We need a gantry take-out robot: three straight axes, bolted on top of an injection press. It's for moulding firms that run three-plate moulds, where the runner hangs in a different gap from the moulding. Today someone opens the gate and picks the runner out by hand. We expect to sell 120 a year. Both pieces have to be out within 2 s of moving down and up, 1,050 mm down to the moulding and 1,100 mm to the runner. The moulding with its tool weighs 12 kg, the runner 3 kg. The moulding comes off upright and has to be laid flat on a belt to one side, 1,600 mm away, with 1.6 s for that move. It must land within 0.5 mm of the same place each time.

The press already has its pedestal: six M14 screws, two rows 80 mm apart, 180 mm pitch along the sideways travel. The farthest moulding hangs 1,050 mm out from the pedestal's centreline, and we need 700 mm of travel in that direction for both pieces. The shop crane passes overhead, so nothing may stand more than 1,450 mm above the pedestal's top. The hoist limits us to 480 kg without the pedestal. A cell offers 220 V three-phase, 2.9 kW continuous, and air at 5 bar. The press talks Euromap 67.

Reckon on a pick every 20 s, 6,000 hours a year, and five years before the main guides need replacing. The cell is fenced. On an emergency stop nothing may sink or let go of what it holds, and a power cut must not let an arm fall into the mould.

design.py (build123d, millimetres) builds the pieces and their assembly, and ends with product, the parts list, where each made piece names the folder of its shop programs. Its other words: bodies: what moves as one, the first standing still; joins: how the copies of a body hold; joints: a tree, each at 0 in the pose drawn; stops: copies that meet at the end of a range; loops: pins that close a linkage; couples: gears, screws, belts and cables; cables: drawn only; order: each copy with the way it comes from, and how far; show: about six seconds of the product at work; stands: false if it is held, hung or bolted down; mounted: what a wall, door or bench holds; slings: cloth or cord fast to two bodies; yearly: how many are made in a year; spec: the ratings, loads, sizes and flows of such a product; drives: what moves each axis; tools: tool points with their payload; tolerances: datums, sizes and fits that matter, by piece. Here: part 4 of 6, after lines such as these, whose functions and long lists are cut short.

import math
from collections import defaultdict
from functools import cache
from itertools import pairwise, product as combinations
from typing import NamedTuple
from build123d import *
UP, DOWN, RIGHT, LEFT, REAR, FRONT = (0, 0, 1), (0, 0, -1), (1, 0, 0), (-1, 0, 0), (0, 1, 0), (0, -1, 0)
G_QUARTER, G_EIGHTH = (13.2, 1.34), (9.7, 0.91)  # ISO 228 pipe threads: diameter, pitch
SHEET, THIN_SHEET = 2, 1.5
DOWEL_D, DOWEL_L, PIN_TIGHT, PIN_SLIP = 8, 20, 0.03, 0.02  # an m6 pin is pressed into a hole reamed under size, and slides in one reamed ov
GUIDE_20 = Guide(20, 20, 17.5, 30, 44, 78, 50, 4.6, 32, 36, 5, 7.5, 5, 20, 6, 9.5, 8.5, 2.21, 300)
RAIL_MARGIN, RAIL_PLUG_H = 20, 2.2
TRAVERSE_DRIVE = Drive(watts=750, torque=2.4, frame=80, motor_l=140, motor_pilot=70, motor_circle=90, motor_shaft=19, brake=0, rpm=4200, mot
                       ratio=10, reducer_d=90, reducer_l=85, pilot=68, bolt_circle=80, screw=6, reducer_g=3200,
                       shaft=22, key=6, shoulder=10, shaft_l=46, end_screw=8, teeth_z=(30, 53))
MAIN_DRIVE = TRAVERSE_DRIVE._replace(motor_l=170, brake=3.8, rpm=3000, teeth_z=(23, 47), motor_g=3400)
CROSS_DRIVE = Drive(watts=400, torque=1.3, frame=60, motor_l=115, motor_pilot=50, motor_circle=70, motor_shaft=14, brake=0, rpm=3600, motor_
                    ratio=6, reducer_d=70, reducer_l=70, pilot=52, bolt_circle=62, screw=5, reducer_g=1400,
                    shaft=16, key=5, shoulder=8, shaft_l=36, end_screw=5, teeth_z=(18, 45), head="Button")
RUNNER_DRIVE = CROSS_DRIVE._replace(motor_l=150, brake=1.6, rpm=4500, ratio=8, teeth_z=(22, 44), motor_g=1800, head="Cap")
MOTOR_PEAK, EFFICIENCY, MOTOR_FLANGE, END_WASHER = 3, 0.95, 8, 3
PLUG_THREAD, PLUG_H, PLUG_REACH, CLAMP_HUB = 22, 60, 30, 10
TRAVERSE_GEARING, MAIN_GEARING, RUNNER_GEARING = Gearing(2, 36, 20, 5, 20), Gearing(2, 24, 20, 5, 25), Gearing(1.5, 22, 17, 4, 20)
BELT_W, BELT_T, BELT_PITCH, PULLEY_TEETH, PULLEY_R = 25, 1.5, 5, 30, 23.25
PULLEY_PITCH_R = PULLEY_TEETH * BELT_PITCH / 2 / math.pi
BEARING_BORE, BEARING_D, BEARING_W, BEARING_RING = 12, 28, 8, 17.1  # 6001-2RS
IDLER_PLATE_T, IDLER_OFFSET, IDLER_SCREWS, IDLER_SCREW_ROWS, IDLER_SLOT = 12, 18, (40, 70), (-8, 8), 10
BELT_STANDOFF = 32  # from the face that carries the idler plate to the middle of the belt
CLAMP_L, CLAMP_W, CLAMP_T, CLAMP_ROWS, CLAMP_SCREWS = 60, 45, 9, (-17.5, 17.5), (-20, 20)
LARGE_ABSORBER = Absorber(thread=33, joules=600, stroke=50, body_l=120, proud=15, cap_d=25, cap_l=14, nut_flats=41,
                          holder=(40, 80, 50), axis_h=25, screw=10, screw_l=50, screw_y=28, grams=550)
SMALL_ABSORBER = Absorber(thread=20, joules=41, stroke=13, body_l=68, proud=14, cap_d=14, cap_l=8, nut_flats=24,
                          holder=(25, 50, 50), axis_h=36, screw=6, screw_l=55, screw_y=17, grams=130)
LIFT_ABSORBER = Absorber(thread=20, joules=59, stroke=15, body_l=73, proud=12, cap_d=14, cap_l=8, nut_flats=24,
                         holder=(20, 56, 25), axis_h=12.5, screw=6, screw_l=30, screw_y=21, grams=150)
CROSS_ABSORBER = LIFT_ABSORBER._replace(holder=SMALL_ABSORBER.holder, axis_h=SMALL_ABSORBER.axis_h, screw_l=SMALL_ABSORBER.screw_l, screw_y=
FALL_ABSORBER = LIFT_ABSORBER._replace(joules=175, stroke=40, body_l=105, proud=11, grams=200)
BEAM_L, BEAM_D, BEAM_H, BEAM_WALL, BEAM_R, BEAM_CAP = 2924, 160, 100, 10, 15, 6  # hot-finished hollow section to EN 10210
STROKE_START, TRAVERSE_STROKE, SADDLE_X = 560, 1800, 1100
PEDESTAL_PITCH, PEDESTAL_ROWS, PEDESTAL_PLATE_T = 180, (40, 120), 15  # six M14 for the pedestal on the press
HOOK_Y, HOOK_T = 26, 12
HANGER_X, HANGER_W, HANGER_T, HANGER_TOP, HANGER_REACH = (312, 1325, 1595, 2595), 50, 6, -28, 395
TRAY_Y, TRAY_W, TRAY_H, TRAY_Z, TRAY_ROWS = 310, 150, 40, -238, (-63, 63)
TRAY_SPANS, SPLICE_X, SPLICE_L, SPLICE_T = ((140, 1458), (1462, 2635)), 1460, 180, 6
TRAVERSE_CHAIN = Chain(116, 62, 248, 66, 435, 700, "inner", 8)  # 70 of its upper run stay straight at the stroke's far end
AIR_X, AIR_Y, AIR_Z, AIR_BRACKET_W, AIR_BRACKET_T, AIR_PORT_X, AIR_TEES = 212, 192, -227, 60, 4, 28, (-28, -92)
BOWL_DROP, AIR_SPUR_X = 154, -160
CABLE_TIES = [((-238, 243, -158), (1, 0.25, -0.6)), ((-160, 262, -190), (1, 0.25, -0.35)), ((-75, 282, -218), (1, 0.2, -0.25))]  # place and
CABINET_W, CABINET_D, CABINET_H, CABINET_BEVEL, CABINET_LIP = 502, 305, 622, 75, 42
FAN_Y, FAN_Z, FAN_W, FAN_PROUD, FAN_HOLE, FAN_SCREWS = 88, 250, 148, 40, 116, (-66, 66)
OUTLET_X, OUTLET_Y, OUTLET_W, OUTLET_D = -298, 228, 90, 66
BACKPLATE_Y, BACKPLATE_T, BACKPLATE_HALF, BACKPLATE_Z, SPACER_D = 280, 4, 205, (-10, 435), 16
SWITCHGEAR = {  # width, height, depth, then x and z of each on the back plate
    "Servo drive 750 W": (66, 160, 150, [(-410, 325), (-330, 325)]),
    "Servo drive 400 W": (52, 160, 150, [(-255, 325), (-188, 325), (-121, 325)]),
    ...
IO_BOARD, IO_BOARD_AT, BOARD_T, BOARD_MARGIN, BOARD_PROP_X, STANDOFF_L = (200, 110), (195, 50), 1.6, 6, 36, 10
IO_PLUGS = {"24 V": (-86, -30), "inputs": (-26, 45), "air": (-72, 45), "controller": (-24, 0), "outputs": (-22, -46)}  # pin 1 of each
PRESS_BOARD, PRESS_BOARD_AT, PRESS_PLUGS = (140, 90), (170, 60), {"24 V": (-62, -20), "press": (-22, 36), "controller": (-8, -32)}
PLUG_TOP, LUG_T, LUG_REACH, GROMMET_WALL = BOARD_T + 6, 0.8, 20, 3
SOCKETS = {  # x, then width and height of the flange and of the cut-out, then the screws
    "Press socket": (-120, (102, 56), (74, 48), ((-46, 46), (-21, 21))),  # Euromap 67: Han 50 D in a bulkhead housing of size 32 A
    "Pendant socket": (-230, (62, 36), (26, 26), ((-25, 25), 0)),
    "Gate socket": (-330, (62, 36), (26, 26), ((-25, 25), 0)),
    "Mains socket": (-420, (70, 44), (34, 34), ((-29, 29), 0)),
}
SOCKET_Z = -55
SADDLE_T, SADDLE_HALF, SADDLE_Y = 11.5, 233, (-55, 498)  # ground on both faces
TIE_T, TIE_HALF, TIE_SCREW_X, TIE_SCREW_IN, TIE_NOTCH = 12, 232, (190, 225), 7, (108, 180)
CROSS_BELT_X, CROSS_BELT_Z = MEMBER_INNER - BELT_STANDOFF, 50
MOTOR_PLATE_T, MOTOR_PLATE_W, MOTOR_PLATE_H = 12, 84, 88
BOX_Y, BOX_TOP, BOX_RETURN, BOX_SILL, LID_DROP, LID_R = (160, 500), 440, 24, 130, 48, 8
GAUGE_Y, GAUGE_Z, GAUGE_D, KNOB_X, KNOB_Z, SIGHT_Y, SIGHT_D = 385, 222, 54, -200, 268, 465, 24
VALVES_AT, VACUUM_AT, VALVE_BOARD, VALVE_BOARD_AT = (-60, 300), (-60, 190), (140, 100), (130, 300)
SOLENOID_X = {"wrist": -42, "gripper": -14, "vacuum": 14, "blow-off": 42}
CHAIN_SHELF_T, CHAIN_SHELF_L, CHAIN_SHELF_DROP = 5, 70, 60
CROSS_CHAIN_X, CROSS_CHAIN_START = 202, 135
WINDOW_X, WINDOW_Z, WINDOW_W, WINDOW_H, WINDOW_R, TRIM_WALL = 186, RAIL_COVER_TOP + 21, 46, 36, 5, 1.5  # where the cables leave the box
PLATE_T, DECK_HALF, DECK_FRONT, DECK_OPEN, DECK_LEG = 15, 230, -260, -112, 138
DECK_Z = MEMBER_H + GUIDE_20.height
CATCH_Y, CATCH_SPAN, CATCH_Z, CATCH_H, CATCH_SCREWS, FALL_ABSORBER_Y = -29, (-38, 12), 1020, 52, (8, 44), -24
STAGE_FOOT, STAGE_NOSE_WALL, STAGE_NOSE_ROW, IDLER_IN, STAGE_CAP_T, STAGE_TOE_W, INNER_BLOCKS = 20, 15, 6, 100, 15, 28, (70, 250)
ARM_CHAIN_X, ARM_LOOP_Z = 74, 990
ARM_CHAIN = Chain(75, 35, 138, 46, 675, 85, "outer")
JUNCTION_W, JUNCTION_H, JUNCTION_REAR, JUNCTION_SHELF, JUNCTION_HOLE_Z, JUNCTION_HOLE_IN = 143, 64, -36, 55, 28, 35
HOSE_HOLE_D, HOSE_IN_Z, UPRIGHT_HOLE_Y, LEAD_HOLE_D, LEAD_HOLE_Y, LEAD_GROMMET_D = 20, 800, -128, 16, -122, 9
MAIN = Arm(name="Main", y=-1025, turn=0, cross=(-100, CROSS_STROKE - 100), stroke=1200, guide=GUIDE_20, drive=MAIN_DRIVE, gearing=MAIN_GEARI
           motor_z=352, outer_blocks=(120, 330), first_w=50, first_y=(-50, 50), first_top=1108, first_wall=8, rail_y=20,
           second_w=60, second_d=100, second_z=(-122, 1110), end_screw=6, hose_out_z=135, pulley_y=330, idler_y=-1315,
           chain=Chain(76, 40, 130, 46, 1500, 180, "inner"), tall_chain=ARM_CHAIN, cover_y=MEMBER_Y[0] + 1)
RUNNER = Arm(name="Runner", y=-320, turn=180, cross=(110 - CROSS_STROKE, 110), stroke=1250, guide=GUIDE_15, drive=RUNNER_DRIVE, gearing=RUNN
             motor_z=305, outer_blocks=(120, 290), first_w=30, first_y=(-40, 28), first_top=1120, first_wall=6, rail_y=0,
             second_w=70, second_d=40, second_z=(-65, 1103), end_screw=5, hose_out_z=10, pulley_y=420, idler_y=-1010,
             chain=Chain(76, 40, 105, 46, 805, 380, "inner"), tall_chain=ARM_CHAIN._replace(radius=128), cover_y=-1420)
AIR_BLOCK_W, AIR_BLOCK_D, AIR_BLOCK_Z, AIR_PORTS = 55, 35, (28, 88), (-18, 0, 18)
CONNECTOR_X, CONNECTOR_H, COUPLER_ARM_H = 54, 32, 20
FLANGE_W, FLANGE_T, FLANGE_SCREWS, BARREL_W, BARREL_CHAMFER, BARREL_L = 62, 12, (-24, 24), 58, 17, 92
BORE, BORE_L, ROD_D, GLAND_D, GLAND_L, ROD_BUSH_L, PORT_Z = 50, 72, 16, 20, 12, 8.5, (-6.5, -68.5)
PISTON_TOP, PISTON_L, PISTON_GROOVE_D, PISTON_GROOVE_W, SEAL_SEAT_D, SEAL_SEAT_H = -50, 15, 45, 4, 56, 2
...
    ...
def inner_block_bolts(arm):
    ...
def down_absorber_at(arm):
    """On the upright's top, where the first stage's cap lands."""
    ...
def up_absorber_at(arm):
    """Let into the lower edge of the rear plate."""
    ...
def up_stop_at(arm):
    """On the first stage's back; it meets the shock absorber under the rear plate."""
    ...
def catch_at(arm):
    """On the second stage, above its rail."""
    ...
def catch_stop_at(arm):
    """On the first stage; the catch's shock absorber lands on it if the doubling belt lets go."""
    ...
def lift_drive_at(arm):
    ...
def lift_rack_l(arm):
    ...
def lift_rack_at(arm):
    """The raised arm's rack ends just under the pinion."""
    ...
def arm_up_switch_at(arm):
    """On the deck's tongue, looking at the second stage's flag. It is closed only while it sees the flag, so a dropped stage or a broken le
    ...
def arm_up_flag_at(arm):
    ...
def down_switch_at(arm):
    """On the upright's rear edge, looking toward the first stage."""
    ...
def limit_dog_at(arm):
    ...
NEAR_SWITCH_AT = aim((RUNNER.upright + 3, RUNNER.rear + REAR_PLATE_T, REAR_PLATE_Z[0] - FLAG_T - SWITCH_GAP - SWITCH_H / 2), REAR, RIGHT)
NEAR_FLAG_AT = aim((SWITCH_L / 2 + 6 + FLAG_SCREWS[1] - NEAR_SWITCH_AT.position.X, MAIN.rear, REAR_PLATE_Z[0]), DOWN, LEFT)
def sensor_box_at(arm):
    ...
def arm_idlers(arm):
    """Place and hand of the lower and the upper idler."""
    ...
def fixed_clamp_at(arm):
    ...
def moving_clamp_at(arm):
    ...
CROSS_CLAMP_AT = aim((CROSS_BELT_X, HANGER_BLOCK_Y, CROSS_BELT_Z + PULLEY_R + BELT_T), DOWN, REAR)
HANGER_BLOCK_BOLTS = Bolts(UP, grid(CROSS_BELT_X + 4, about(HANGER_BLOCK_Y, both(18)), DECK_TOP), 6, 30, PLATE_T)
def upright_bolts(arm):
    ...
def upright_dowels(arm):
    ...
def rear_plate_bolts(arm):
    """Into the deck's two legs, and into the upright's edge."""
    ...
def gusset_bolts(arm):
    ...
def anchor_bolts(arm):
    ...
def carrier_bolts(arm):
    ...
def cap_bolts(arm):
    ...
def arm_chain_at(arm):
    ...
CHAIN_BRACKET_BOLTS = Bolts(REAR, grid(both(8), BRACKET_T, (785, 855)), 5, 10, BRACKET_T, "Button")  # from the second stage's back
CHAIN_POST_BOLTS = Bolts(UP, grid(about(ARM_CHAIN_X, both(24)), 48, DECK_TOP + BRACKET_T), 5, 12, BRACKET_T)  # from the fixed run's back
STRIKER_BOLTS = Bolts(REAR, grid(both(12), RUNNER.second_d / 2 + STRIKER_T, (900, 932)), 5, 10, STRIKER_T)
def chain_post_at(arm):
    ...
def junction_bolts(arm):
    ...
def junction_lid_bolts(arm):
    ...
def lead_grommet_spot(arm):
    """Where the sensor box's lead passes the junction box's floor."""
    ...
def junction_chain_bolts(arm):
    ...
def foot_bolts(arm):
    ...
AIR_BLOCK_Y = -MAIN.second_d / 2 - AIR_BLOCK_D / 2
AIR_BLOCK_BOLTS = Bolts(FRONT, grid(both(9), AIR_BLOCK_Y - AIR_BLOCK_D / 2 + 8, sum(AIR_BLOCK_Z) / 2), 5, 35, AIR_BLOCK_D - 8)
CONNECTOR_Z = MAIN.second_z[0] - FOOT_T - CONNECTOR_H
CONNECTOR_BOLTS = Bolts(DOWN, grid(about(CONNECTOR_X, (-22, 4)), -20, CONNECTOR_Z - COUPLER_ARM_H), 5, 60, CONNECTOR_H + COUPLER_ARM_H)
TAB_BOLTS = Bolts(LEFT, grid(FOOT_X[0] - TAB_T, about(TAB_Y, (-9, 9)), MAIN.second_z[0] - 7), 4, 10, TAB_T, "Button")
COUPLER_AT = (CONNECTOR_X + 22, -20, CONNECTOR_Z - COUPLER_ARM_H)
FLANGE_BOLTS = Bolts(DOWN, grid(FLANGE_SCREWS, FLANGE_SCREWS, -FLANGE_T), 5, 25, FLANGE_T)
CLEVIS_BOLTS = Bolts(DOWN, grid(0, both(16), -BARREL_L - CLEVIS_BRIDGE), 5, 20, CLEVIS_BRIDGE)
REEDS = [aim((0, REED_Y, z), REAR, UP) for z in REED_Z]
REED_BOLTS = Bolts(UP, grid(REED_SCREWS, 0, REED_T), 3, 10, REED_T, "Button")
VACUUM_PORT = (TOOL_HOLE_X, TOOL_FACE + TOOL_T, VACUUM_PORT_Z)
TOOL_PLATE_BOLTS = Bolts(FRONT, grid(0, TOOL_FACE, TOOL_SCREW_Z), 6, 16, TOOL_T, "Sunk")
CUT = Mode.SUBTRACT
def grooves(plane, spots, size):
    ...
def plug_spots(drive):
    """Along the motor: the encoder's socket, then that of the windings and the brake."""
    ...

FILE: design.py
def filter_fan():
    with BuildPart() as part:
        extrude(rect(level(), both(FAN_W / 2), both(FAN_W / 2), 4), FAN_PROUD)
        extrude(disc(level(), FAN_HOLE - 1), -38)
        extrude(disc(level(FAN_PROUD - 8), FAN_HOLE - 8), -FAN_PROUD - 30, mode=CUT)
        extrude(grooves(level(FAN_PROUD), grid(0, range(-54, 55, 12)), (FAN_HOLE, 8)), -8, mode=CUT)  # louvres
        add(FAN_BOLTS.holes() + FAN_BOLTS.pockets(8, FAN_PROUD), mode=CUT)
    return part.part


def wall_unit(width, height, depth, bolts):
    """A block that is screwed to a wall from behind."""
    with BuildPart() as part:
        extrude(rect(level(), both(width / 2), both(height / 2), 3), depth)
        extrude(discs(level(), [spot[:2] for spot in bolts.spots], bolts.size), 8, mode=CUT)
    return part.part


def valve_manifold():
    with BuildPart() as part:
        add(wall_unit(130, 70, 22, VALVE_BOLTS))
        extrude(grooves(level(22), grid(list(SOLENOID_X.values()), 8), (20, 96)), 28)  # four solenoid valves
    return part.part


def dump_valve():
    with BuildPart() as part:
        add(wall_unit(130, 44, 40, DUMP_BOLTS))
        extrude(rect(level(40), both(15), both(15), 2), 24)  # coil
        extrude(discs(front(22), [(0, 20)], 20), -30)  # silencer
    return part.part


def vacuum_generator():
    with BuildPart() as part:
        add(wall_unit(100, 44, 30, VACUUM_BOLTS))
        extrude(discs(side(50), [(0, 15)], 22), 36)  # silencer
    return part.part


def grip_regulator():
    with BuildPart() as part:
        add(wall_unit(42, 66, 45, REGULATOR_BOLTS))
        revolve(turned([(0, 0), (14, 0), (14, -12), (17, -12), (17, -38), (14, -42), (0, -42)]), Axis.Z)
        extrude(discs(side(0), [(0, SADDLE_Y[1] - SIGHT_Y)], SIGHT_D - 2), -SADDLE_HALF - KNOB_X + 1)  # its gauge, behind the sight hole
    return part.part


def vacuum_gauge():
    with BuildPart() as part:
        add(wall_unit(90, 60, 10, GAUGE_BOLTS))
        revolve(turned([(0, -3), (GAUGE_D / 2 - 3, -3), (GAUGE_D / 2 - 3, -6), (GAUGE_D / 2, -6), (GAUGE_D / 2, 30), (0, 30)]), Axis.Z)
    return part.part


def filter_regulator():
    """The origin on the ports' axis, which runs along x."""
    back = BEAM_D + AIR_BRACKET_T - AIR_Y
    with BuildPart() as part:
        extrude(octagon(level(-35), both(AIR_PORT_X), both(27), 7), 50)
        extrude(rect(level(15), (-18, 26), (back, 22), 3), 38)
        extrude(disc(level(53), 36), 40)
        for x in (-AIR_PORT_X, AIR_PORT_X - 12):
            extrude(disc(side(x), G_QUARTER[0]), 12, mode=CUT)
        extrude(discs(front(back + 11), [(x - AIR_X, z - AIR_Z) for x, _, z in AIR_UNIT_BOLTS.spots], AIR_UNIT_BOLTS.size), 11, mode=CUT)
    return part.part


def filter_bowl():
    with BuildPart() as part:
        revolve(turned([(23, -35), (27, -35), (26, -122, 8), (9, -130), (9, -140), (3, -142), (3, -BOWL_DROP), (0, -BOWL_DROP), (0, -124), (22, -118)]), Axis.Z)
    return part.part


def air_coupler():
    """An elbow with a quick coupler for the shop's air; its thread points to -x."""
    with BuildPart() as part:
        extrude(disc(side(-10), G_QUARTER[0]), 20)
        extrude(hexagon(side(0), 19), 8)
        extrude(rect(level(-11), (8, 40), both(10), 3), 21)
        for z, diameter, length in ((-11, 17, 14), (-25, 23, 30), (-55, 18, 12)):
            extrude(discs(level(z), [(29, 0)], diameter), -length)
    return part.part


def air_branch():
    """Tees for the gauge, the pressure switch and the two outlets; its thread points to +x."""
    with BuildPart() as part:
        extrude(disc(side(10), G_QUARTER[0]), -205)
        for x, length in ((0, 10), (-58, 14), (-112, 14), (-178, 18)):
            extrude(hexagon(side(x), 19), -length)
        for x in (*AIR_TEES, AIR_SPUR_X):
            extrude(rect(level(-10), about(x, both(13)), both(10), 3), 22)
        extrude(discs(level(-10), [(AIR_SPUR_X, 0)], 16), -26)
        extrude(discs(level(12), grid(AIR_TEES, 0), G_EIGHTH[0]), -10, mode=CUT)
    return part.part


def air_gauge():
    with BuildPart() as part:
        extrude(disc(level(-8), G_EIGHTH[0]), 24)
        extrude(hexagon(level(), 14), 7)
        extrude(discs(side(-12), [(0, 33)], 44), 24)
    return part.part


def pressure_switch():
    with BuildPart() as part:
        extrude(disc(level(-8), G_EIGHTH[0]), 24)
        extrude(hexagon(level(), 22), 14)
        extrude(disc(level(14), 28), 36)
    return part.part


def air_fitting():
    with BuildPart() as part:
        extrude(disc(level(-4), 5), 4)
        extrude(hexagon(level(), 10), 6)
        extrude(disc(level(6), 10), 10)
        extrude(disc(level(-4), 2.5), 20, mode=CUT)
    return part.part


def flow_control():
    """It throttles the air that leaves the cylinder; its needle points to +x."""
    with BuildPart() as part:
        extrude(disc(level(-4), 5), 4)
        extrude(hexagon(level(), 10), 6)
        extrude(disc(level(6), 10), THROTTLE_L - 6)
        extrude(discs(side(0), [(0, 12)], 7), 14)
        extrude(disc(level(-4), 2.5), THROTTLE_L + 4, mode=CUT)
    return part.part


def tool_connector():
    with BuildPart() as part:
        extrude(rect(level(CONNECTOR_Z), about(CONNECTOR_X, both(32)), (-50, -8), 3), CONNECTOR_H)
        extrude(discs(front(-50), grid(about(CONNECTOR_X, (-16, 16)), CONNECTOR_Z + CONNECTOR_H / 2), 20), 14)
        add(CONNECTOR_BOLTS.holes(), mode=CUT)
    return part.part


def tool_coupler():
    with BuildPart() as part:
        revolve(turned([(0, 10), (4, 10), (4, 0), (7, 0), (7, -30), (15, -32), (15, -62), (9, -66), (0, -66)]), Axis.Z)
    return part.part


def gripper():
    """Flange on z = 0: two cheeks with the cylinder between them, and a slot for the jaws."""
    x, y, bolts = GRIPPER_W / 2, GRIPPER_D / 2, foot_bolts(RUNNER).moved(Pos(0, 0, -RUNNER.second_z[0]))
    with BuildPart() as part:
        extrude(rect(level(-bolts.grip), both(RUNNER.second_w / 2), both(RUNNER.second_d / 2), 3), bolts.grip)
        extrude(rect(level(-GRIPPER_L), both(x), both(y), 2), GRIPPER_L - bolts.grip)
        extrude(rect(front(y), both(x - 9), (-100, -18), 2), GRIPPER_D, mode=CUT)
        extrude(disc(level(-18), 19), -58)
        extrude(disc(level(-76), 8), -24)
        extrude(rect(front(6.05), both(x - 3), (-GRIPPER_L, 24 - GRIPPER_L)), 12.1, mode=CUT)
        extrude(discs(front(y), grid(both(JAW_PIVOT_X), 12 - GRIPPER_L), 5), GRIPPER_D)
        add(bolts.holes(), mode=CUT)
    return part.part


def gripper_jaw():
    inner, lean = 0.5 - JAW_PIVOT_X, math.tan(math.radians(JAW_LEAN))
    heights = [k * JAW_TOOTH_PITCH for k in range(JAW_TEETH, 0, -1)]
    teeth = [(inner + h * lean + root, h - drop - JAW_L) for h in heights for root, drop in ((JAW_TOOTH_H, 0), (0, 0.5))]  # they point up, against the runner's weight
    with BuildPart() as part:
        extrude(outline(front(6), [(6, 6, 4), (-6, 6, 4), (-6, -12), (-3, -24), *teeth, (inner + JAW_TOOTH_H, -JAW_L), (2, -JAW_L, 2), (6, -22)]), 12)
        extrude(disc(front(6), 5.06), 12, mode=CUT)
    return part.part


def rail_plug():
    with BuildPart() as part:
        extrude(disc(level(), GUIDE_20.pocket_d), RAIL_PLUG_H)
    return part.part


# ================================================================ assembly
# Every screw on a moving part, and the piston's stud, is set with medium thread locker.
PLACES, BODIES, SCREWS = defaultdict(list), defaultdict(list), {}
JOINS, JOINTS, COUPLES, DRIVES, SLINGS, CABLES = [], [], [], [], [], []
HERE = Location()
DRIVE_KINDS = {"Traverse": TRAVERSE_DRIVE, "Cross": CROSS_DRIVE, "Main lift": MAIN_DRIVE, "Runner lift": RUNNER_DRIVE}


def numbers(vector):
    return [round(value, 4) for value in vector]


def copies(name, piece):
    return [place * piece for place in PLACES[name]]


class Bench(NamedTuple):
    """A unit as it is put together: its datum, the body that takes its pieces, and its steps."""
    datum: Location
    body: str
    steps: list

    def at(self, place=HERE, body=None):
        return self._replace(datum=self.datum * place, body=body or self.body)

    def unit(self, place=HERE, body=None):
        """A group that is built aside."""
        return self.at(place, body)._replace(steps=[])

    def spot(self, *at):
        return numbers(point(self.datum, *at))

    def way(self, way):
        return numbers(heading(self.datum, way))

    def lay(self, name, place=HERE, body=None):
        PLACES[name].append(self.datum * place)
        BODIES[body or self.body].append(f"{name}-{len(PLACES[name])}")
        return BODIES[body or self.body][-1]

    def step(self, laid, way=None, travel=0, **more):
        self.steps.append({"put": laid, **({"from": self.way(way), "travel": travel} if way and "path" not in more else {}), **more})

    def put(self, name, way=None, travel=0, places=(HERE,), join=None, **more):
        laid = [self.lay(name, place) for place in places]
        self.step(laid, way, travel, **more)
        JOINS.extend([copy, *join] for copy in laid if join)
        return laid[0]

    def fit(self, name, unit, way=None, travel=0, **more):
        self.steps.append({"group": name, "steps": unit.steps})
        self.step([f"@{name}"], way, travel, **more)

    def screw(self, *joints, **more):
        for bolts in joints:
            name = f"{bolts.head} screw M{bolts.size}x{bolts.length}"
            SCREWS[name] = bolts
            self.put(name, bolts.way, bolts.length + 2, bolts.places(), **more)

    def joint(self, kind, moves, axis=UP, at=(0, 0, 0), **more):
        """A joint bears the name of the body that it moves."""
        JOINTS.append({"name": moves, "type": kind, "on": self.body, "moves": moves, "at": self.spot(*at), "axis": self.way(axis), **more})

    def via(self, *stations, lane=(0, 0), across=REAR):
        """Points and headings of a cable, set off to its lane in a bundle."""
        way_points = []
        for at, way in stations:
            way = Vector(way).normalized()
            way_points.append([self.body, self.spot(*(Vector(at) + Vector(across) * lane[0] + way.cross(Vector(across)) * lane[1])), self.way(way)])
        return way_points


def fit_guide(bench, name, track, stations, caps=False):
    """A rail with its blocks (station: body), which are pushed aside for the screws under them."""
    g, on_rail = track.guide, bench.at(track.place)
    blocks = [on_rail.lay(f"Guide block {g.size}", Pos(s, 0, 0), body) for s, body in stations.items()]
    rail_copy = on_rail.lay(name)
    on_rail.step([rail_copy, *blocks], UP, 50)
    covered = [s for s in track.stations() if min(abs(s - middle) for middle in stations) < g.block_l / 2 + g.pocket_d]
    aside = {"aside": {block: on_rail.way((g.block_l + 1.5 * g.pocket_d, 0, 0)) for block in blocks}}
    for spots, more in (([s for s in track.stations() if s not in covered], {}), (covered, aside)):
        bench.screw(track.bolts(spots), **more)
        if caps:
            on_rail.put("Rail plug", UP, 10, [Pos(s, 0, g.rail_h - RAIL_PLUG_H) for s in spots], (rail_copy, "press"), **more)


def fit_catch(bench):
    """In the catch's frame; the shock absorber is locked with a flat of its nut toward the stage."""
    unit = bench.unit()
    unit.put("Stage catch")
    unit.at(FALL_ABSORBER_AT).put("Fall shock absorber", DOWN, FALL_ABSORBER.reach + CATCH_H + 5)
    unit.at(FALL_ABSORBER_AT).put("Small absorber nut", UP, FALL_ABSORBER.reach)
    bench.fit(f"catch {len(PLACES['Stage catch'])}", unit, UP, 30)
    bench.screw(CATCH_BOLTS)


def fit_absorber(bench, size, absorber, turned_round=False, sort=None):
    """In the holder's frame; the cap stands 5 past the stroke's end. sort names an absorber that isn't the holder's own."""
    unit, length = bench.unit(), absorber.holder[0]
    unit.put(f"{size} absorber holder", places=[Pos(-length, 0, 0) * Rot(0, 0, 180) if turned_round else HERE])
    unit.put(f"{sort or size} shock absorber", LEFT, absorber.reach + length + 5, [aim((0, 0, absorber.axis_h), RIGHT)])
    for x, way, travel in ((0, RIGHT, absorber.reach), (-length, LEFT, absorber.body_l)):
        unit.put(f"{size} absorber nut", way, travel, [aim((x, 0, absorber.axis_h), way)])
    bench.fit(f"{size.lower()} absorber {len(PLACES[f'{size} absorber holder'])}", unit, UP, 60)
    bench.screw(holder_bolts(absorber))


def fit_lift_absorber(bench, size, absorber):
    """In the frame of a lift absorber's holder: z = 0 is its face."""
    unit, length = bench.unit(), LIFT_HOLDER_BOLTS.grip
    unit.put("Lift absorber holder")
    unit.put(f"{size} shock absorber", DOWN, absorber.reach + length + 5)
    for z, way, travel in ((0, UP, absorber.reach), (-length, DOWN, absorber.body_l)):
        unit.put("Small absorber nut", way, travel, [aim((0, 0, z), way)])
    bench.fit(f"lift absorber {len(PLACES['Lift absorber holder'])}", unit, UP, absorber.body_l)
    bench.screw(LIFT_HOLDER_BOLTS)


def fit_screwed(bench, name, place, bolts, travel=20):
    """A piece that goes on along its own z."""
    bench.at(place).put(name, UP, travel)
    bench.at(place).screw(bolts)


def fit_switch(bench, place, name="Limit switch"):
    fit_screwed(bench, name, place, SWITCH_BOLTS)


def fit_dowels(bench, dowels, tight_in):
    bench.put("Dowel", dowels.way, DOWEL_L + 8, dowels.places(), (tight_in, "press"))


def fit_drive(bench, joint, kind, wheel, plate, radius, sockets, outlets):
    """Reducer, motor and wheel in the drive's frame; gives the wheel's copy and the two plugs, the encoder's first."""
    drive, shaft, spinner = DRIVE_KINDS[kind], f"{joint} shaft", f"{joint} rotor"
    sun, carrier = bench.lay(f"{kind} sun gear", body=spinner), bench.lay(f"{kind} planet carrier", body=shaft)
    bench.step([bench.lay(f"{kind} reducer"), sun, carrier], DOWN, 70)
    bench.screw(reducer_bolts(drive, plate))
    turning = bench.at(body=shaft)
    wheel_copy = turning.put(wheel, UP, 40)
    turning.put("Large end washer" if drive.shaft == MAIN_DRIVE.shaft else "Small end washer", UP, 10, [Pos(0, 0, drive.teeth_z[1])])
    turning.screw(shaft_bolt(drive))
    on_motor = bench.at(aim((0, 0, -drive.reducer_l), UP, sockets))
    parts = [on_motor.lay(f"{kind} motor"), on_motor.lay(f"{kind} rotor", body=spinner)]
    on_motor.step(parts, DOWN, 35)
    JOINS.append([parts[1], sun, "clamp"])
    bench.screw(motor_bolts(drive))
    bench.at(body=spinner).screw(hub_bolt(drive), path=[bench.way((0, drive.frame / 2 + 15, 0)), [0, 0, 2 * drive.frame]])
    plugs = [aim((drive.frame / 2 + 6, 0, z), RIGHT, outlet) for z, outlet in zip(plug_spots(drive), outlets)]
    on_motor.put("Motor plug", RIGHT, 15, plugs)
    bench.joint("hinge", shaft)
    bench.joint("hinge", spinner)
    COUPLES.append({"follows": spinner, "drive": shaft, "ratio": drive.ratio, "between": [sun, carrier], "unit": True})
    thrust = 1000 * drive.torque * drive.ratio * EFFICIENCY / radius
    speed = drive.rpm / 60 / drive.ratio * 2 * math.pi * radius
    DRIVES.append({"joint": joint, "by": parts, "rated": int(thrust), "peak": int(MOTOR_PEAK * thrust), "speed": int(speed), "brake": bool(drive.brake)})
    return wheel_copy, [on_motor.at(plug) for plug in plugs]


def fit_idler(bench, name, hand):
    """In the idler's frame; gives the wheel's copy."""
    wheel, unit = bench.unit(Pos(0, 0, BELT_STANDOFF), name), bench.unit()
    wheel_copy = wheel.put("Idler")
    for z in (-BEARING_W, 0):
        rings = [wheel.lay("Bearing outer ring", Pos(0, 0, z)), wheel.lay("Bearing inner ring", Pos(0, 0, z), bench.body)]
        wheel.step(rings, UP, 30)
        JOINS.append([rings[0], wheel_copy, "press"])
    unit.put("Idler plate", places=[HERE if hand > 0 else Pos(0, 0, IDLER_PLATE_T) * Rot(180, 0, 0)])
    unit.put("Idler axle", UP, 10, [Pos(0, 0, IDLER_PLATE_T)])
    unit.fit(f"{name} wheel", wheel, UP, 30)
    unit.put("Washer M8", UP, 15, [Pos(0, 0, IDLER_PLATE_T + AXLE_L)])
    unit.screw(AXLE_BOLT)
    bench.fit(name, unit, UP, 50)
    bench.put("Tension block", UP, 20, [Pos(0, hand * IDLER_OFFSET, 0)])
    bench.screw(tensioner_bolts(hand), draw_bolt(hand), idler_bolts(hand))
    bench.joint("hinge", name, at=(0, 0, BELT_STANDOFF))
    return wheel_copy


def fit_clamp(bench, out, along=1, flag=False):
    """In the clamp's frame: it goes in between the belt's runs from the side."""
    bench.put("Belt clamp", path=[bench.way((0, 0, 2 * BELT_T)), bench.way((along, 0, 0)), bench.way((0, out * CLAMP_L, 0))])
    if flag:
        bench.put("Cross flag", path=[bench.way((0, 0, 1)), bench.way((0, out * CLAMP_L, 0))])
    bench.screw(CROSS_FLAG_BOLTS if flag else CLAMP_BOLTS)


def fit_chain(bench, name, chain, body, rolls_ahead=False):
    """In the chain's frame."""
    SLINGS.append([bench.at(body=body if rolls_ahead else None).put(name, in_place="threaded"), bench.body, body])
    bench.screw(chain_bolts(chain, False))
    bench.at(body=body).screw(chain_bolts(chain, True))


def fit_standoffs(bench, bolts, wall):
    bench.put("Stand-off", DOWN, 15, bolts.places(bolts.grip + STANDOFF_L), (wall, "press"))


def fit_clinch_nuts(bench, wall, *joints):
    """Behind the sheet that those screws go into."""
    for bolts in joints:
        bench.put(f"Clinch nut M{bolts.size}", -Vector(bolts.way), 10, [place * Rot(180, 0, 0) for place in bolts.places(bolts.grip + SHEET)], (wall, "press"))


def fit_earth(bench, bolts, **more):
    """The toothed washer bites through the coating."""
    bench.put("Lock washer", bolts.way, 10, bolts.places(2 * LUG_T))
    bench.put("Earth lug", bolts.way, 10, [bolts.places(LUG_T)[0] * Rot(0, 0, -90)])
    bench.screw(bolts, **more)


def build_beam(bench):
    beam = bench.put("Beam")
    bench.put("Pedestal plate", LEFT, STROKE_START + 2 * PEDESTAL_PITCH)
    bench.screw(PEDESTAL_PLATE_BOLTS)
    bench.put("Beam cap", LEFT, 20, join=(beam, "weld"))
    bench.put("Beam cap", RIGHT, 20, [Pos(BEAM_L - BEAM_CAP, 0, 0)], (beam, "weld"))
    bench.put("Lifting hook", UP, 20, [Pos(0, HOOK_Y, 0)], (beam, "weld"))
    bench.put("Front rail seat", UP, 20, join=(beam, "weld"))
    seat = bench.put("Rear rail seat", UP, 20, join=(beam, "weld"))
    bench.put("Datum bar", UP, 20, join=(seat, "weld"))
    bench.put("Traverse rack", UP, 30, [TRAVERSE_RACK_AT])
    bench.screw(TRAVERSE_RACK_BOLTS)
    for track in TRAVERSE_TRACKS[::-1]:
        fit_guide(bench, "Traverse rail", track, dict.fromkeys(TRAVERSE_STATIONS, "traverse"))
    for stop, dog in zip(TRAVERSE_STOPS, TRAVERSE_DOGS):
        fit_absorber(bench.at(stop), "Large", LARGE_ABSORBER)
        fit_screwed(bench, "Traverse dog", dog, DOG_BOLTS, 40)
    for name, bolts in (("Outboard pad", PAD_BOLTS), ("Cabinet plate", SHELF_BOLTS)):
        bench.put(name, DOWN, 20)
        bench.screw(bolts)
    hangers = [Pos(x, 0, 0) for x in HANGER_X]
    bench.put("Tray hanger", REAR, 20, hangers)
    bench.screw(*(HANGER_BOLTS.moved(place) for place in hangers))
    for name in ("Cable tray", "Chain tray"):
        bench.put(name, UP, 50)
    bench.put("Tray splice", DOWN, 20)
    bench.screw(*(TRAY_BOLTS.moved(place) for place in hangers), SPLICE_BOLTS)


def build_air_set(bench):
    unit = bench.unit()
    on_ports = unit.at(Pos(AIR_X, AIR_Y, AIR_Z))
    on_ports.step([on_ports.lay("Filter regulator"), on_ports.lay("Filter bowl")])
    on_ports.put("Air coupler", RIGHT, 15, [Pos(AIR_PORT_X, 0, 0)])
    on_ports.put("Air branch", LEFT, 15, [Pos(-AIR_PORT_X, 0, 0)])
    for name, x in zip(("Air gauge", "Pressure switch"), AIR_TEES):
        on_ports.put(name, UP, 12, [Pos(x - AIR_PORT_X, 0, 12)])
    unit.put("Air bracket", FRONT, 20)
    unit.screw(AIR_UNIT_BOLTS)
    bench.fit("air set", unit, DOWN, 150)
    bench.screw(AIR_BRACKET_BOLTS)

def build_cabinet(bench):
    case, panel = bench.unit(), bench.unit()
    shell = case.put("Cabinet shell")
    fit_clinch_nuts(case, shell, *(socket_bolts(name).moved(place) for name, place in SOCKET_AT.items()))
    for name, way, spots in (("Cabinet left side", LEFT, COVER_BOLTS.spots[:3]), ("Cabinet right side", RIGHT, COVER_BOLTS.spots[3:])):
        end = case.unit()
        wall = end.put(name)
        fit_clinch_nuts(end, wall, COVER_BOLTS._replace(spots=spots))
        if way is LEFT:
            fit_clinch_nuts(end, wall, FAN_BOLTS.moved(FAN_AT))
            fit_standoffs(end.at(IO_BOARD_PLACE), board_bolts(IO_BOARD), wall)
        else:
            fit_standoffs(end.at(PRESS_BOARD_PLACE), board_bolts(PRESS_BOARD), wall)
            for place in RESISTORS:
                fit_standoffs(end.at(place), RESISTOR_BOLTS, wall)
        case.fit(name.lower(), end, way, 50)
        JOINS.append([wall, shell, "weld"])
    for name, place, size in (("Interface board", IO_BOARD_PLACE, IO_BOARD), ("Press board", PRESS_BOARD_PLACE, PRESS_BOARD)):
        path = [case.at(place).way((0, 0, 80)), [0, -CABINET_D, 0]]
        case.at(place).put(name, path=path)
        case.at(place).screw(board_bolts(size), path=path)
    for place in RESISTORS:
        path = [case.at(place).way((0, 0, 80)), [0, -CABINET_D, 0]]
        case.at(place).put("Braking resistor", path=path)
        case.at(place).screw(RESISTOR_BOLTS, path=path)
    case.put("Outlet grommet", DOWN, 20, [Pos(OUTLET_X, OUTLET_Y, -BEAM_H)], (shell, "snap"))
    for name, place in SOCKET_AT.items():
        fit_screwed(case, name, place, socket_bolts(name), 30)
    fit_screwed(case, "Filter fan", FAN_AT, FAN_BOLTS, 50)
    case.put("Back plate spacer", FRONT, 20, [aim((x, BACKPLATE_Y + BACKPLATE_T, z), REAR) for x, z in SPACER_SPOTS])
    case.screw(SPACER_BOLTS)
    bench.fit("cabinet", case, UP, 150)
    bench.put("Washer M10", UP, 20, [Pos(x, y, SHEET - BEAM_H) for x, y, _ in CABINET_BOLTS.spots])
    bench.screw(CABINET_BOLTS)
    bench.put("Nut M10", UP, 20, [Pos(x, y, SHEET + 2 - BEAM_H) for x, y, _ in CABINET_BOLTS.spots])
    fit_earth(bench, FLOOR_EARTH, path=[[0, 0, 30], [0, -CABINET_D, 0]])
    panel.put("Back plate")
    for name, places in SWITCHGEAR_AT.items():
        panel.put(name, FRONT, 20, places)
        panel.screw(*(ear_bolts(SWITCHGEAR[name][1]).moved(place) for place in places))
    fit_earth(panel, PLATE_EARTH)
    bench.fit("back plate", panel, FRONT, CABINET_D)
    bench.screw(BACKPLATE_BOLTS)
    bench.at(FILTER_AT).put("Noise filter", path=[[60, 0, 0], [0, -CABINET_D, 0]])
    bench.at(FILTER_AT).screw(FILTER_BOLTS)
    bench.put("Cabinet cover", FRONT, 30)
    bench.screw(COVER_BOLTS)


def build_frame(bench):
    """Saddle, members and the three drives on the saddle; gives the drives' plugs."""
    frame, nose, plugs, pulleys = bench.unit(), bench.unit(), {}, {}
    frame.put("Saddle")
    for s, name in ((-1, "Left member"), (1, "Right member")):
        fit_dowels(frame, MEMBER_DOWELS[s], frame.put(name, UP, 20))
    frame.screw(MEMBER_BOLTS)
    frame.put("Front tie", FRONT, 20)
    frame.screw(FRONT_TIE_BOLTS)
    wheel, plugs["traverse"] = fit_drive(frame.at(TRAVERSE_DRIVE_AT), "traverse", "Traverse", "Traverse pinion", SADDLE_T, TRAVERSE_GEARING.radius, FRONT, (FRONT, FRONT))
    COUPLES.append({"follows": "traverse shaft", "drive": "traverse", "ratio": math.degrees(1 / TRAVERSE_GEARING.radius), "between": [wheel, "Traverse rack-1"]})
    for arm in (MAIN, RUNNER):
        on_plate = frame.at(cross_drive_at(arm))
        on_plate.put("Motor plate", RIGHT, 20)
        on_plate.screw(MOTOR_PLATE_BOLTS)
        pulleys[arm], plugs[arm.cross_body] = fit_drive(on_plate, arm.cross_body, "Cross", "Belt pulley", MOTOR_PLATE_T, PULLEY_PITCH_R, RIGHT, (DOWN, UP))
    for ram, switch in zip(RAMS, TRAVERSE_SWITCHES.values()):
        fit_screwed(frame, "Saddle ram", ram, RAM_BOLTS)
        fit_switch(frame, switch)
    bench.fit("frame", frame, UP, 100)
    bench.screw(*SADDLE_BLOCK_BOLTS)
    bench.put("Rear tie", UP, 130)
    bench.screw(REAR_TIE_BOLTS)
    for s, track in CROSS_TRACKS.items():
        fit_guide(bench, "Cross rail", track, {station: arm.cross_body for arm in (MAIN, RUNNER) for station in cross_stations(arm)})
        for place, turned_round in zip(CROSS_STOPS[s], (s > 0, s < 0)):
            fit_absorber(bench.at(place), "Small", CROSS_ABSORBER, turned_round, "Lift")
    for arm in (MAIN, RUNNER):
        for place in cross_switches(arm):
            fit_switch(bench, place)
        idler = fit_idler(bench.at(cross_idler_at(arm)), f"{arm.cross_body} idler", arm.side)
        belt_copy = bench.put(f"{arm.name} cross belt", places=[aim((arm.side * CROSS_BELT_X, arm.idler_y, CROSS_BELT_Z), RIGHT, REAR)], in_place="wound")
        COUPLES.append({"follows": f"{arm.cross_body} shaft", "drive": arm.cross_body, "ratio": -arm.side * math.degrees(1 / PULLEY_PITCH_R), "cable": True})
        COUPLES.append({"follows": f"{arm.cross_body} idler", "drive": f"{arm.cross_body} shaft", "between": [idler, pulleys[arm]], "belt": belt_copy})
    cover = nose.put("Nose cover")
    nose.put("Nose post", REAR, 70, NOSE_BOLTS.places(TIE_T), (cover, "glue"))
    bench.fit("nose", nose, FRONT, 40)
    bench.screw(NOSE_BOLTS)
    return plugs


def build_valve_box(bench):
    box, panel = bench.unit(), bench.unit()
    wall = box.put("Box wall")
    fit_clinch_nuts(box, wall, BOX_FRONT_BOLTS, *LID_BOLTS)
    fit_standoffs(box.at(VALVE_BOARD_PLACE), board_bolts(VALVE_BOARD), wall)
    box.at(VALVE_BOARD_PLACE).put("Valve board", UP, 20)
    box.at(VALVE_BOARD_PLACE).screw(board_bolts(VALVE_BOARD))
    box.put("Chain shelf", DOWN, 200)
    box.screw(CHAIN_SHELF_BOLTS)
    for name, place, bolts in (("Valve manifold", VALVES_PLACE, VALVE_BOLTS), ("Vacuum generator", VACUUM_PLACE, VACUUM_BOLTS),
                               ("Grip regulator", REGULATOR_PLACE, REGULATOR_BOLTS), ("Vacuum gauge", GAUGE_PLACE, GAUGE_BOLTS), ("Dump valve", DUMP_PLACE, DUMP_BOLTS)):
        fit_screwed(box, name, place, bolts, 50)
    for place in SIDE_WINDOWS.values():
        box.at(place).put("Window trim", DOWN, 15, join=(wall, "snap"))
    bench.fit("valve box", box, UP, 260)
    bench.screw(*BOX_BOLTS)
    sheet = panel.put("Box front")
    panel.put("Window trim", FRONT, 15, [aim((x, BOX_Y[0], WINDOW_Z), REAR) for x in both(WINDOW_X)], (sheet, "snap"))
    bench.fit("box front", panel, UP, 320)
    bench.screw(BOX_FRONT_BOLTS)
    fit_chain(ON_BEAM.at(TRAVERSE_CHAIN_AT), "Traverse chain", TRAVERSE_CHAIN, "traverse", True)
    bench.put("Box lid", UP, 60)
    bench.screw(*LID_BOLTS)


def build_wrist(bench):
    """The cylinder swings the knuckle through a link."""
    piston, tool = bench.unit(body="piston"), bench.at(body="flip")
    barrel = bench.put("Wrist barrel")
    bench.put("Rod seal", UP, 90, [Pos(0, 0, -BORE_L - (GLAND_L + ROD_BUSH_L) / 2)], (barrel, "press"))
    bench.put("Rod bush", UP, 90, [Pos(0, 0, -BORE_L - ROD_BUSH_L)], (barrel, "press"))
    rod = piston.put("Piston rod")
    piston.put("Stud", UP, 20, [Pos(0, 0, ROD_SHOULDER + SPIGOT_L + STUD_L / 2)])
    head = piston.put("Wrist piston", UP, 20)
    piston.put("Piston seal", UP, 20, [Pos(0, 0, PISTON_TOP - PISTON_L / 2)], (head, "press"))
    piston.put("Piston magnet", UP, 20, [Pos(0, 0, PISTON_TOP)], (head, "glue"))
    piston.put("Piston bumper", DOWN, 100, [Pos(0, 0, -BORE_L)], (head, "glue"))
    piston.put("Piston bumper", UP, 10, [Pos(0, 0, PISTON_CROWN)], (head, "glue"))
    bench.fit("piston", piston, UP, 170)
    for place in REEDS:
        fit_screwed(bench, "Reed switch", place, REED_BOLTS)
    bench.put("Cover seal", UP, 10, [Pos(0, 0, -SEAL_SEAT_H / 2)])
    bench.put("Flow control", RIGHT, 10, [aim((width / 2, 0, z), RIGHT, REAR) for width, z in zip((FLANGE_W, BARREL_W), PORT_Z)])
    link = bench.unit(aim((-LINK_T / 2, 0, ROD_PIN_Z), RIGHT, (0, CRANK_Y, CRANK_Z - ROD_PIN_Z)), "link")
    link.put("Link bush", UP, 10, [Pos(x, 0, 0) for x in (0, LINK_L)], (link.put("Wrist link"), "press"))
    bench.fit("link", link, DOWN, 30)
    bench.at(body="piston").put("Link pin", LEFT, 30, [aim((-LINK_PIN_L / 2, 0, ROD_PIN_Z), RIGHT)], (rod, "press"))
    fork = bench.unit()
    clevis = fork.put("Wrist clevis")
    for way in (LEFT, RIGHT):
        fork.put("Pivot bush", places=[aim((way[0] * CLEVIS_GAP / 2, PIVOT_Y, PIVOT_Z), way)], join=(clevis, "press"), path=[[-10 * way[0], 0, 0], [0, 0, -40]])
    bench.fit("clevis", fork, DOWN, 110)
    bench.screw(CLEVIS_BOLTS)
    knuckle = tool.put("Wrist knuckle", FRONT, 50)
    tool.put("Link pin", LEFT, 30, [aim((-LINK_PIN_L / 2, CRANK_Y, CRANK_Z), RIGHT)], (knuckle, "press"))
    tool.put("Pivot pin", LEFT, 40, [aim((-CLEVIS_W / 2, PIVOT_Y, PIVOT_Z), RIGHT)])
    tool.put("Set screw", FRONT, 20, [aim((0, PIVOT_Y - PIVOT_D / 2 - SET_SCREW_L, PIVOT_Z), FRONT)])
    bench.joint("hinge", "flip", RIGHT, (0, PIVOT_Y, PIVOT_Z), range=[0, FLIP], holds_by="load")  # the air on the piston holds it at either stop
    bench.joint("slide", "piston", UP, (0, 0, -BORE_L), range=[0, round(PISTON_STROKE + 0.005, 2)])
    tool.joint("hinge", "link", RIGHT, (0, CRANK_Y, CRANK_Z))
    pull = int(AIR_MPA * math.pi * (BORE**2 - ROD_D**2) / 4)
    DRIVES.append({"joint": "piston", "by": [barrel, head], "rated": pull, "peak": pull, "speed": int(PISTON_STROKE / FLIP_SECONDS)})


def build_main_foot(bench):
    wrist = bench.unit(WRIST_AT)
    bench.put("Foot plate", DOWN, 20)
    bench.screw(foot_bolts(MAIN))
    bench.put("Foot tab", LEFT, 20)
    bench.screw(TAB_BOLTS)
    build_wrist(wrist)
    bench.fit("wrist", wrist, DOWN, 20)
    for y in FLANGE_SCREWS:
        bench.at(WRIST_AT).screw(FLANGE_BOLTS._replace(spots=grid(FLANGE_SCREWS, y, -FLANGE_T)), path=[[0, 0, -30], [0, 3 * y, 0]])
    bench.at(WRIST_AT, "flip").put("Tool plate", path=[bench.way((0, -80, 0))])
    bench.at(WRIST_AT, "flip").screw(TOOL_PLATE_BOLTS)
    bench.at(WRIST_AT, "flip").put("Air fitting", REAR, 8, [aim(VACUUM_PORT, REAR)])
    for name in ("Tool connector", "Coupler arm"):
        bench.put(name, DOWN, 20)
    bench.screw(CONNECTOR_BOLTS)
    bench.put("Tool coupler", DOWN, 15, [Pos(COUPLER_AT)])
    bench.put("Air block", FRONT, 20)
    bench.screw(AIR_BLOCK_BOLTS)
    for z, way in zip(AIR_BLOCK_Z, (DOWN, UP)):
        bench.put("Air fitting", way, 10, [aim((x, AIR_BLOCK_Y, z), way) for x in AIR_PORTS])


def build_runner_foot(bench):
    hand = bench.at(Pos(0, 0, RUNNER.second_z[0]))
    parts = [hand.lay("Gripper")]
    for name, way in (("near jaw", RIGHT), ("far jaw", LEFT)):
        jaw = hand.at(aim((way[0] * JAW_PIVOT_X, 0, 12 - GRIPPER_L), UP, way))
        parts.append(jaw.lay("Gripper jaw", body=name))
        jaw.joint("hinge", name, FRONT, range=[0, JAW_SWING])
        DRIVES.append({"joint": name, "by": [parts[0], parts[-1]], "rated": 2, "peak": 2, "speed": 200})
    hand.step(parts, DOWN, 20)
    bench.screw(foot_bolts(RUNNER))
    bench.put("Striker plate", REAR, 20)
    bench.screw(STRIKER_BOLTS)


def build_stages(bench, arm):
    """The second stage, then the first with its rack, idlers and doubling belt."""
    second, first = bench.at(body=arm.second_body), bench.at(body=arm.first_body)
    second.put(f"{arm.name} second stage")
    fit_guide(second, f"{arm.name} inner rail", inner_track(arm), dict.fromkeys(stations_at(inner_track(arm), INNER_BLOCKS), arm.first_body))
    fit_catch(second.at(catch_at(arm)))
    fit_screwed(second, "Flag", arm_up_flag_at(arm), FLAG_BOLTS)
    column = first.unit()
    column.put(f"{arm.name} first stage")
    for place in (catch_stop_at(arm), up_stop_at(arm)):
        fit_screwed(column, "Buffer stop", place, STOP_BOLTS, 30)
    fit_screwed(column, "Limit dog", limit_dog_at(arm), LIMIT_DOG_BOLTS)
    first.fit(f"{arm.name} column", column, LEFT, 40)
    first.screw(inner_block_bolts(arm))
    fit_guide(first, f"{arm.name} outer rail", outer_track(arm), dict.fromkeys(stations_at(outer_track(arm), arm.outer_blocks), arm.cross_body), arm is MAIN)
    fit_screwed(first, f"{arm.name} rack", lift_rack_at(arm), rack_bolts(arm.gearing, lift_rack_l(arm)))
    first.put(f"{arm.name} stage cap", UP, 20)
    first.screw(cap_bolts(arm))
    names = [f"{arm.first_body} {end} idler" for end in ("lower", "upper")]
    wheels = [fit_idler(first.at(place), name, hand) for name, (place, hand) in zip(names, arm_idlers(arm))]
    belt_copy = first.put(f"{arm.name} doubling belt", places=[aim((arm.idler_x, arm.belt_y, STAGE_FOOT + IDLER_IN), FRONT, UP)], in_place="wound")
    COUPLES.append({"follows": names[0], "drive": names[1], "between": wheels, "belt": belt_copy})
    second.put(f"{arm.name} belt carrier", RIGHT, 60)
    second.screw(carrier_bolts(arm))
    fit_clamp(second.at(moving_clamp_at(arm)), -1)
    fit_screwed(first, "Idler guard", arm_idlers(arm)[1][0], GUARD_BOLTS, 60)
    second.at(Pos(0, arm.second_d / 2, 0)).put("Chain bracket", REAR, 20)
    second.at(Pos(0, arm.second_d / 2, 0)).screw(CHAIN_BRACKET_BOLTS)
    (build_main_foot if arm is MAIN else build_runner_foot)(second)


def build_arm(frame, arm):
    """Carriage and stages, lowered on to the cross rails as one; gives the lift motor's plugs."""
    bench = frame.at(arm_place(arm), arm.cross_body)
    carriage, stages, brace, junction = bench.unit(), bench.unit(), bench.unit(), bench.unit()
    plate = carriage.put(f"{arm.name} deck")
    carriage.put(f"{arm.name} upright", UP, 80)
    fit_dowels(carriage, upright_dowels(arm), plate)
    carriage.screw(*upright_bolts(arm))
    carriage.put(f"{arm.name} gusset", UP, 20)
    carriage.screw(*gusset_bolts(arm))
    carriage.put("Belt hanger", DOWN, 20)
    carriage.screw(HANGER_BLOCK_BOLTS)
    carriage.put(f"{arm.name} belt anchor", RIGHT, 20)
    carriage.screw(anchor_bolts(arm))
    fit_lift_absorber(carriage.at(down_absorber_at(arm)), "Lift", LIFT_ABSORBER)
    fit_screwed(carriage, "Sensor box", sensor_box_at(arm), SENSOR_BOX_BOLTS)
    sockets, outlet = (REAR, FRONT) if arm is MAIN else (LEFT, REAR)
    wheel, plugs = fit_drive(carriage.at(lift_drive_at(arm)), arm.first_body, f"{arm.name} lift", f"{arm.name} pinion", PLATE_T, arm.gearing.radius, sockets, (outlet, outlet))
    build_stages(stages, arm)
    carriage.fit(f"{arm.name} stages", stages, path=[carriage.way((30, 0, 0)), carriage.way((0, 200, 0))])
    carriage.screw(outer_block_bolts(arm))
    fit_clamp(carriage.at(fixed_clamp_at(arm)), 1, 2 * CLAMP_L)
    brace.put(f"{arm.name} rear plate")
    fit_lift_absorber(brace.at(up_absorber_at(arm)), "Small", SMALL_ABSORBER)
    carriage.fit(f"{arm.name} brace", brace, REAR, 40)
    carriage.screw(*rear_plate_bolts(arm))
    if arm is MAIN:
        carriage.put("Buffer", REAR, 12, [aim(spot, REAR) for spot in CARRIAGE_BUFFERS])
        fit_screwed(carriage, "Flag", NEAR_FLAG_AT, FLAG_BOLTS)
    else:
        fit_switch(carriage, NEAR_SWITCH_AT)
    fit_switch(carriage, down_switch_at(arm))
    fit_switch(carriage, arm_up_switch_at(arm), "Arm-up switch")
    sheet = junction.put(f"{arm.name} junction box")
    fit_clinch_nuts(junction, sheet, junction_chain_bolts(arm))
    junction.put("Lead grommet", DOWN, 15, [Pos(*lead_grommet_spot(arm), arm.junction_z - SHEET)], (sheet, "snap"))
    carriage.fit(f"{arm.name} junction", junction, UP, 100)
    carriage.screw(junction_bolts(arm))
    carriage.at(chain_post_at(arm)).put("Chain post", UP, 20)
    carriage.at(chain_post_at(arm)).screw(CHAIN_POST_BOLTS)
    fit_chain(carriage.at(arm_chain_at(arm)), f"{arm.name} arm chain", arm.tall_chain, arm.second_body)
    bench.fit(f"{arm.name} arm", carriage, UP, 600)
    bench.screw(*deck_bolts(arm))
    fit_clamp(bench.at(CROSS_CLAMP_AT), -1, flag=True)
    other = RUNNER if arm is MAIN else MAIN
    # The carriages share their rails: each has its whole stroke once the other stands at that end, and the controller keeps the arms 140 apart.
    frame.joint("slide", arm.cross_body, REAR, (0, arm.y, DECK_Z), range=list(arm.cross), after={other.cross_body: other.cross[arm is MAIN]})
    bench.joint("slide", arm.first_body, UP, (arm.outer, arm.rail_y, arm.outer_blocks[0]), range=[-arm.stroke / 2, 0])
    bench.at(body=arm.first_body).joint("slide", arm.second_body, UP, (arm.inner, 0, INNER_BLOCKS[0]), range=[-arm.stroke / 2, 0])
    COUPLES.append({"follows": f"{arm.first_body} shaft", "drive": arm.first_body, "ratio": math.degrees(1 / arm.gearing.radius), "between": [wheel, f"{arm.name} rack-1"]})
    COUPLES.append({"follows": arm.second_body, "drive": arm.first_body, "ratio": 1, "cable": True})
    COUPLES.append({"follows": f"{arm.first_body} upper idler", "drive": arm.first_body, "ratio": math.degrees(1 / PULLEY_PITCH_R), "cable": True})
    return plugs


ON_BEAM = Bench(BEAM_DATUM, "beam", [])
ON_FRAME = ON_BEAM._replace(datum=FRAME_DATUM, body="traverse")
ON_BEAM.joint("slide", "traverse", RIGHT, (SADDLE_X, BEAM_D / 2, 0), range=[STROKE_START - SADDLE_X, STROKE_START + TRAVERSE_STROKE - SADDLE_X])
build_beam(ON_BEAM)
build_air_set(ON_BEAM)
build_cabinet(ON_BEAM)
PLUGS = build_frame(ON_FRAME)
for each in (MAIN, RUNNER):
    PLUGS[each.first_body] = build_arm(ON_FRAME, each)
for each, cover_name in ((MAIN, "Left rail cover"), (RUNNER, "Right rail cover")):
    on_cover = ON_FRAME.unit()
    fit_clinch_nuts(on_cover, on_cover.put(cover_name), chain_bolts(each.chain, False).moved(cross_chain_at(each)))
    ON_FRAME.fit(cover_name.lower(), on_cover, path=[[0, 0, 1], [-each.side * 120, 0, 0]])
    ON_FRAME.screw(rail_cover_bolts(-each.side))
    fit_chain(ON_FRAME.at(cross_chain_at(each)), f"{each.name} cross chain", each.chain, each.cross_body, each is RUNNER)
    ON_FRAME.at(arm_place(each), each.cross_body).put(f"{each.name} junction lid", UP, 80)
    ON_FRAME.at(arm_place(each), each.cross_body).screw(junction_lid_bolts(each))
build_valve_box(ON_FRAME)


# ================================================================ cables and hoses
POWER_D, ENCODER_D, SIGNAL_D, RESISTOR_LEAD_D, LEAD_D, REED_LEAD_D, HOSE_D, SUPPLY_HOSE_D, CORD_D = 9, 7, 9, 5, 4, 3, 6, 10, 0.5
BLACK, GREY, PALE, BLUE, RED, EARTH = "black rubber", "#9a9c9e plastic", "#d5d7d8 plastic", "#2a5db0 plastic", "#c23a1c plastic", "#9bb52a plastic"
TRUNK_LANES = grid((-16.5, -5.5, 5.5, 16.5), (-11, 0, 11)) + grid((-11, 0, 11), 21)  # across and through the traverse chain
CROSS_LANES, ARM_LANES = grid((-15, -5, 5, 15), (-6, 6)), grid(both(3.3), both(3.3))
DUCT_Y, HOSE_BEND = 118, 15


def cable(diameter, finish, *runs):
    CABLES.append({"d": diameter, "finish": finish, "through": [way_point for run in runs for way_point in run]})


def back(run):
    return [[body, at, [-value for value in way]] for body, at, way in reversed(run)]


def in_chain(bench, chain, body, lane):
    r = chain.radius - chain.height / 2
    loop = [((r * math.sin(a), -r * math.cos(a), 0), (math.cos(a), math.sin(a), 0)) for a in (k * math.pi / 4 for k in range(5))]
    return (bench.via(((-chain.fixed_run, -r, 0), RIGHT), *loop, lane=lane, across=DOWN)
            + bench.at(body=body).via(((-chain.moving_run, r, 0), LEFT), lane=lane, across=DOWN))


def terminal(name, copy=0, row=1, offset=0):
    """Out of a terminal on the face of a piece of switchgear."""
    _, height, depth, spots = SWITCHGEAR[name]
    x, z = spots[copy][0] + offset, spots[copy][1] + row * 0.3 * height
    return ON_BEAM.via(((x, BACKPLATE_Y - depth, z), FRONT), ((x, DUCT_Y, z), FRONT))


def board_terminal(name, along=0):
    """Out of a plug on the interface board."""
    x, y = IO_PLUGS[name]
    return ON_BEAM.at(IO_BOARD_PLACE).via(((x + along, y, PLUG_TOP), UP), ((x + along, IO_BOARD_AT[0] - DUCT_Y, 48), REAR))


def press_board_terminal(name, along=0):
    x, y = PRESS_PLUGS[name]
    return ON_BEAM.at(PRESS_BOARD_PLACE).via(((x + along, y, PLUG_TOP), UP), ((x + along, DUCT_Y - PRESS_BOARD_AT[0] - 10, 48), FRONT))


def socket_terminal(name, offset=0):
    x = SOCKETS[name][0] + offset
    return ON_BEAM.via(((x, CABINET_D - 22, SOCKET_Z), FRONT), ((x, DUCT_Y, SOCKET_Z), FRONT))


def under_cabinet(lane):
    """Through the outlet in the floor, and sagging across to the tray."""
    floor = TRAY_Z + SHEET + TRAVERSE_CHAIN.height / 2
    return ON_BEAM.via(((OUTLET_X - 30, 90, 40), DOWN), ((OUTLET_X - 20, OUTLET_Y - 10, -50), (0.2, 0.4, -1)), ((OUTLET_X, OUTLET_Y, -BEAM_H), (0.6, 0, -1)), *CABLE_TIES,
                       ((20, 298, -232), RIGHT), ((TRAY_SPANS[0][0], TRAY_Y, floor), RIGHT), lane=lane)


def to_box(lane):
    return (in_chain(ON_BEAM.at(TRAVERSE_CHAIN_AT), TRAVERSE_CHAIN, "traverse", lane)
            + ON_FRAME.via(((SADDLE_HALF - CHAIN_SHELF_L - 15, TRAY_Y, CHAIN_SHELF_Z + TRAVERSE_CHAIN.height / 2), LEFT), lane=lane))


def to_carriage(arm, lane):
    """Through the box's front panel and the arm's cross chain."""
    on_chain = ON_FRAME.at(cross_chain_at(arm) * Pos(0, 0, -arm.side * (CROSS_CHAIN_X - WINDOW_X)))
    start = -arm.chain.fixed_run - 65
    return on_chain.via(((start, arm.chain.height / 2 - arm.chain.radius, 0), RIGHT), lane=lane, across=DOWN) + in_chain(on_chain, arm.chain, arm.cross_body, lane)


def valve_board_terminal(plug, along=0):
    x, y = plug
    return ON_FRAME.at(VALVE_BOARD_PLACE).via(((x + along, y, PLUG_TOP), UP), ((x + along, y, 30), UP))


def valve_port(valve, row=0):
    """Out of one of a valve's two ports."""
    x, y = SOLENOID_X[valve], -20 + 16 * row
    return ON_FRAME.at(VALVES_PLACE).via(((x, y, 50), UP), ((x, y, 70), UP))

def port(place, x, y, z):
    """Out of the face of a unit in the box."""
    return ON_FRAME.at(place).via(((x, y, z), UP), ((x, y, z + 35), UP))


def regulator_port(y):
    return ON_FRAME.at(REGULATOR_PLACE).via(((21, y, 28), RIGHT), ((48, y, 55), UP))


def into_plug(plug):
    return plug.via(((PLUG_REACH, 0, PLUG_H), LEFT))


def down_the_arm(arm, lane):
    """From the junction box through the upright, the tall chain and the second stage."""
    carriage, second = ON_FRAME.at(arm_place(arm), arm.cross_body), ON_FRAME.at(arm_place(arm), arm.second_body)
    z, y, x = arm.junction_z + JUNCTION_HOLE_Z, arm.second_d / 2 - 2 * arm.tall_chain.radius + ARM_CHAIN.height / 2, arm.second_w / 2
    return (carriage.via(((arm.upright - PLATE_T - SHEET, UPRIGHT_HOLE_Y, z), RIGHT), ((arm.upright + 10, UPRIGHT_HOLE_Y, z), RIGHT), ((ARM_CHAIN_X - 50, y + 10, 265), RIGHT), lane=lane)
            + in_chain(carriage.at(arm_chain_at(arm)), arm.tall_chain, arm.second_body, lane)
            + second.via(((x + 4, 0, HOSE_IN_Z), LEFT), ((x - 8, 0, HOSE_IN_Z), LEFT), ((-4, 0, HOSE_IN_Z - 30), DOWN), ((-4, 0, arm.hose_out_z + 30), DOWN),
                         ((x - 8, 0, arm.hose_out_z), RIGHT), ((x + 4, 0, arm.hose_out_z), RIGHT), lane=lane))


def to_lift_motor(arm, plug, k):
    """Out of the junction box, and in a loop to the plug."""
    carriage = ON_FRAME.at(arm_place(arm), arm.cross_body)
    x, y, z = point(carriage.datum.inverse() * plug.datum, PLUG_REACH, 0, PLUG_H)
    wall, hole_z, shift = arm.upright - PLATE_T - JUNCTION_W, arm.junction_z + JUNCTION_HOLE_Z, 10 * k - 5
    if arm is MAIN:
        out = wall + JUNCTION_HOLE_IN + shift
        return carriage.via(((out, JUNCTION_REAR - 10, hole_z), REAR), ((out, JUNCTION_REAR + 10, hole_z), REAR), ((x, y + 70, z - 85), LEFT), ((x - 45, y + 55, z - 40), UP), ((x - 15, y + 35, z - 2), (1, -1, 0)))
    end = arm.upright - PLATE_T - arm.drive.reducer_l - arm.drive.motor_l - 35 - 10 * k
    return carriage.via(((wall + 8, UPRIGHT_HOLE_Y + shift, hole_z), LEFT), ((wall - 8, UPRIGHT_HOLE_Y + shift, hole_z), LEFT), ((end, y, z), DOWN), (((end + x) / 2, y, z - 35 - 12 * k), RIGHT))


def wire_motors():
    lanes = iter([TRUNK_LANES[3], TRUNK_LANES[2], *TRUNK_LANES[4:]])  # the traverse motor's cables come in at the heights of their plugs
    for joint, drive_name, copy, arm in (("traverse", "Servo drive 750 W", 0, None), ("main lift", "Servo drive 750 W", 1, MAIN), ("main cross", "Servo drive 400 W", 0, None),
                                         ("runner cross", "Servo drive 400 W", 1, None), ("runner lift", "Servo drive 400 W", 2, RUNNER)):
        for k, (plug, diameter) in enumerate(zip(PLUGS[joint], (ENCODER_D, POWER_D))):
            lane, last = next(lanes), []
            if arm:
                last = to_carriage(arm, CROSS_LANES[k]) + to_lift_motor(arm, plug, k)
            elif plug.way(RIGHT)[0] < -0.5:
                last = plug.via(((PLUG_REACH - 10, 0, PLUG_H + 64), RIGHT), ((PLUG_REACH + 32, 0, PLUG_H + 32), DOWN))
            cable(diameter, GREY, terminal(drive_name, copy, -1, 20 * k - 10), under_cabinet(lane), to_box(lane), last, into_plug(plug))
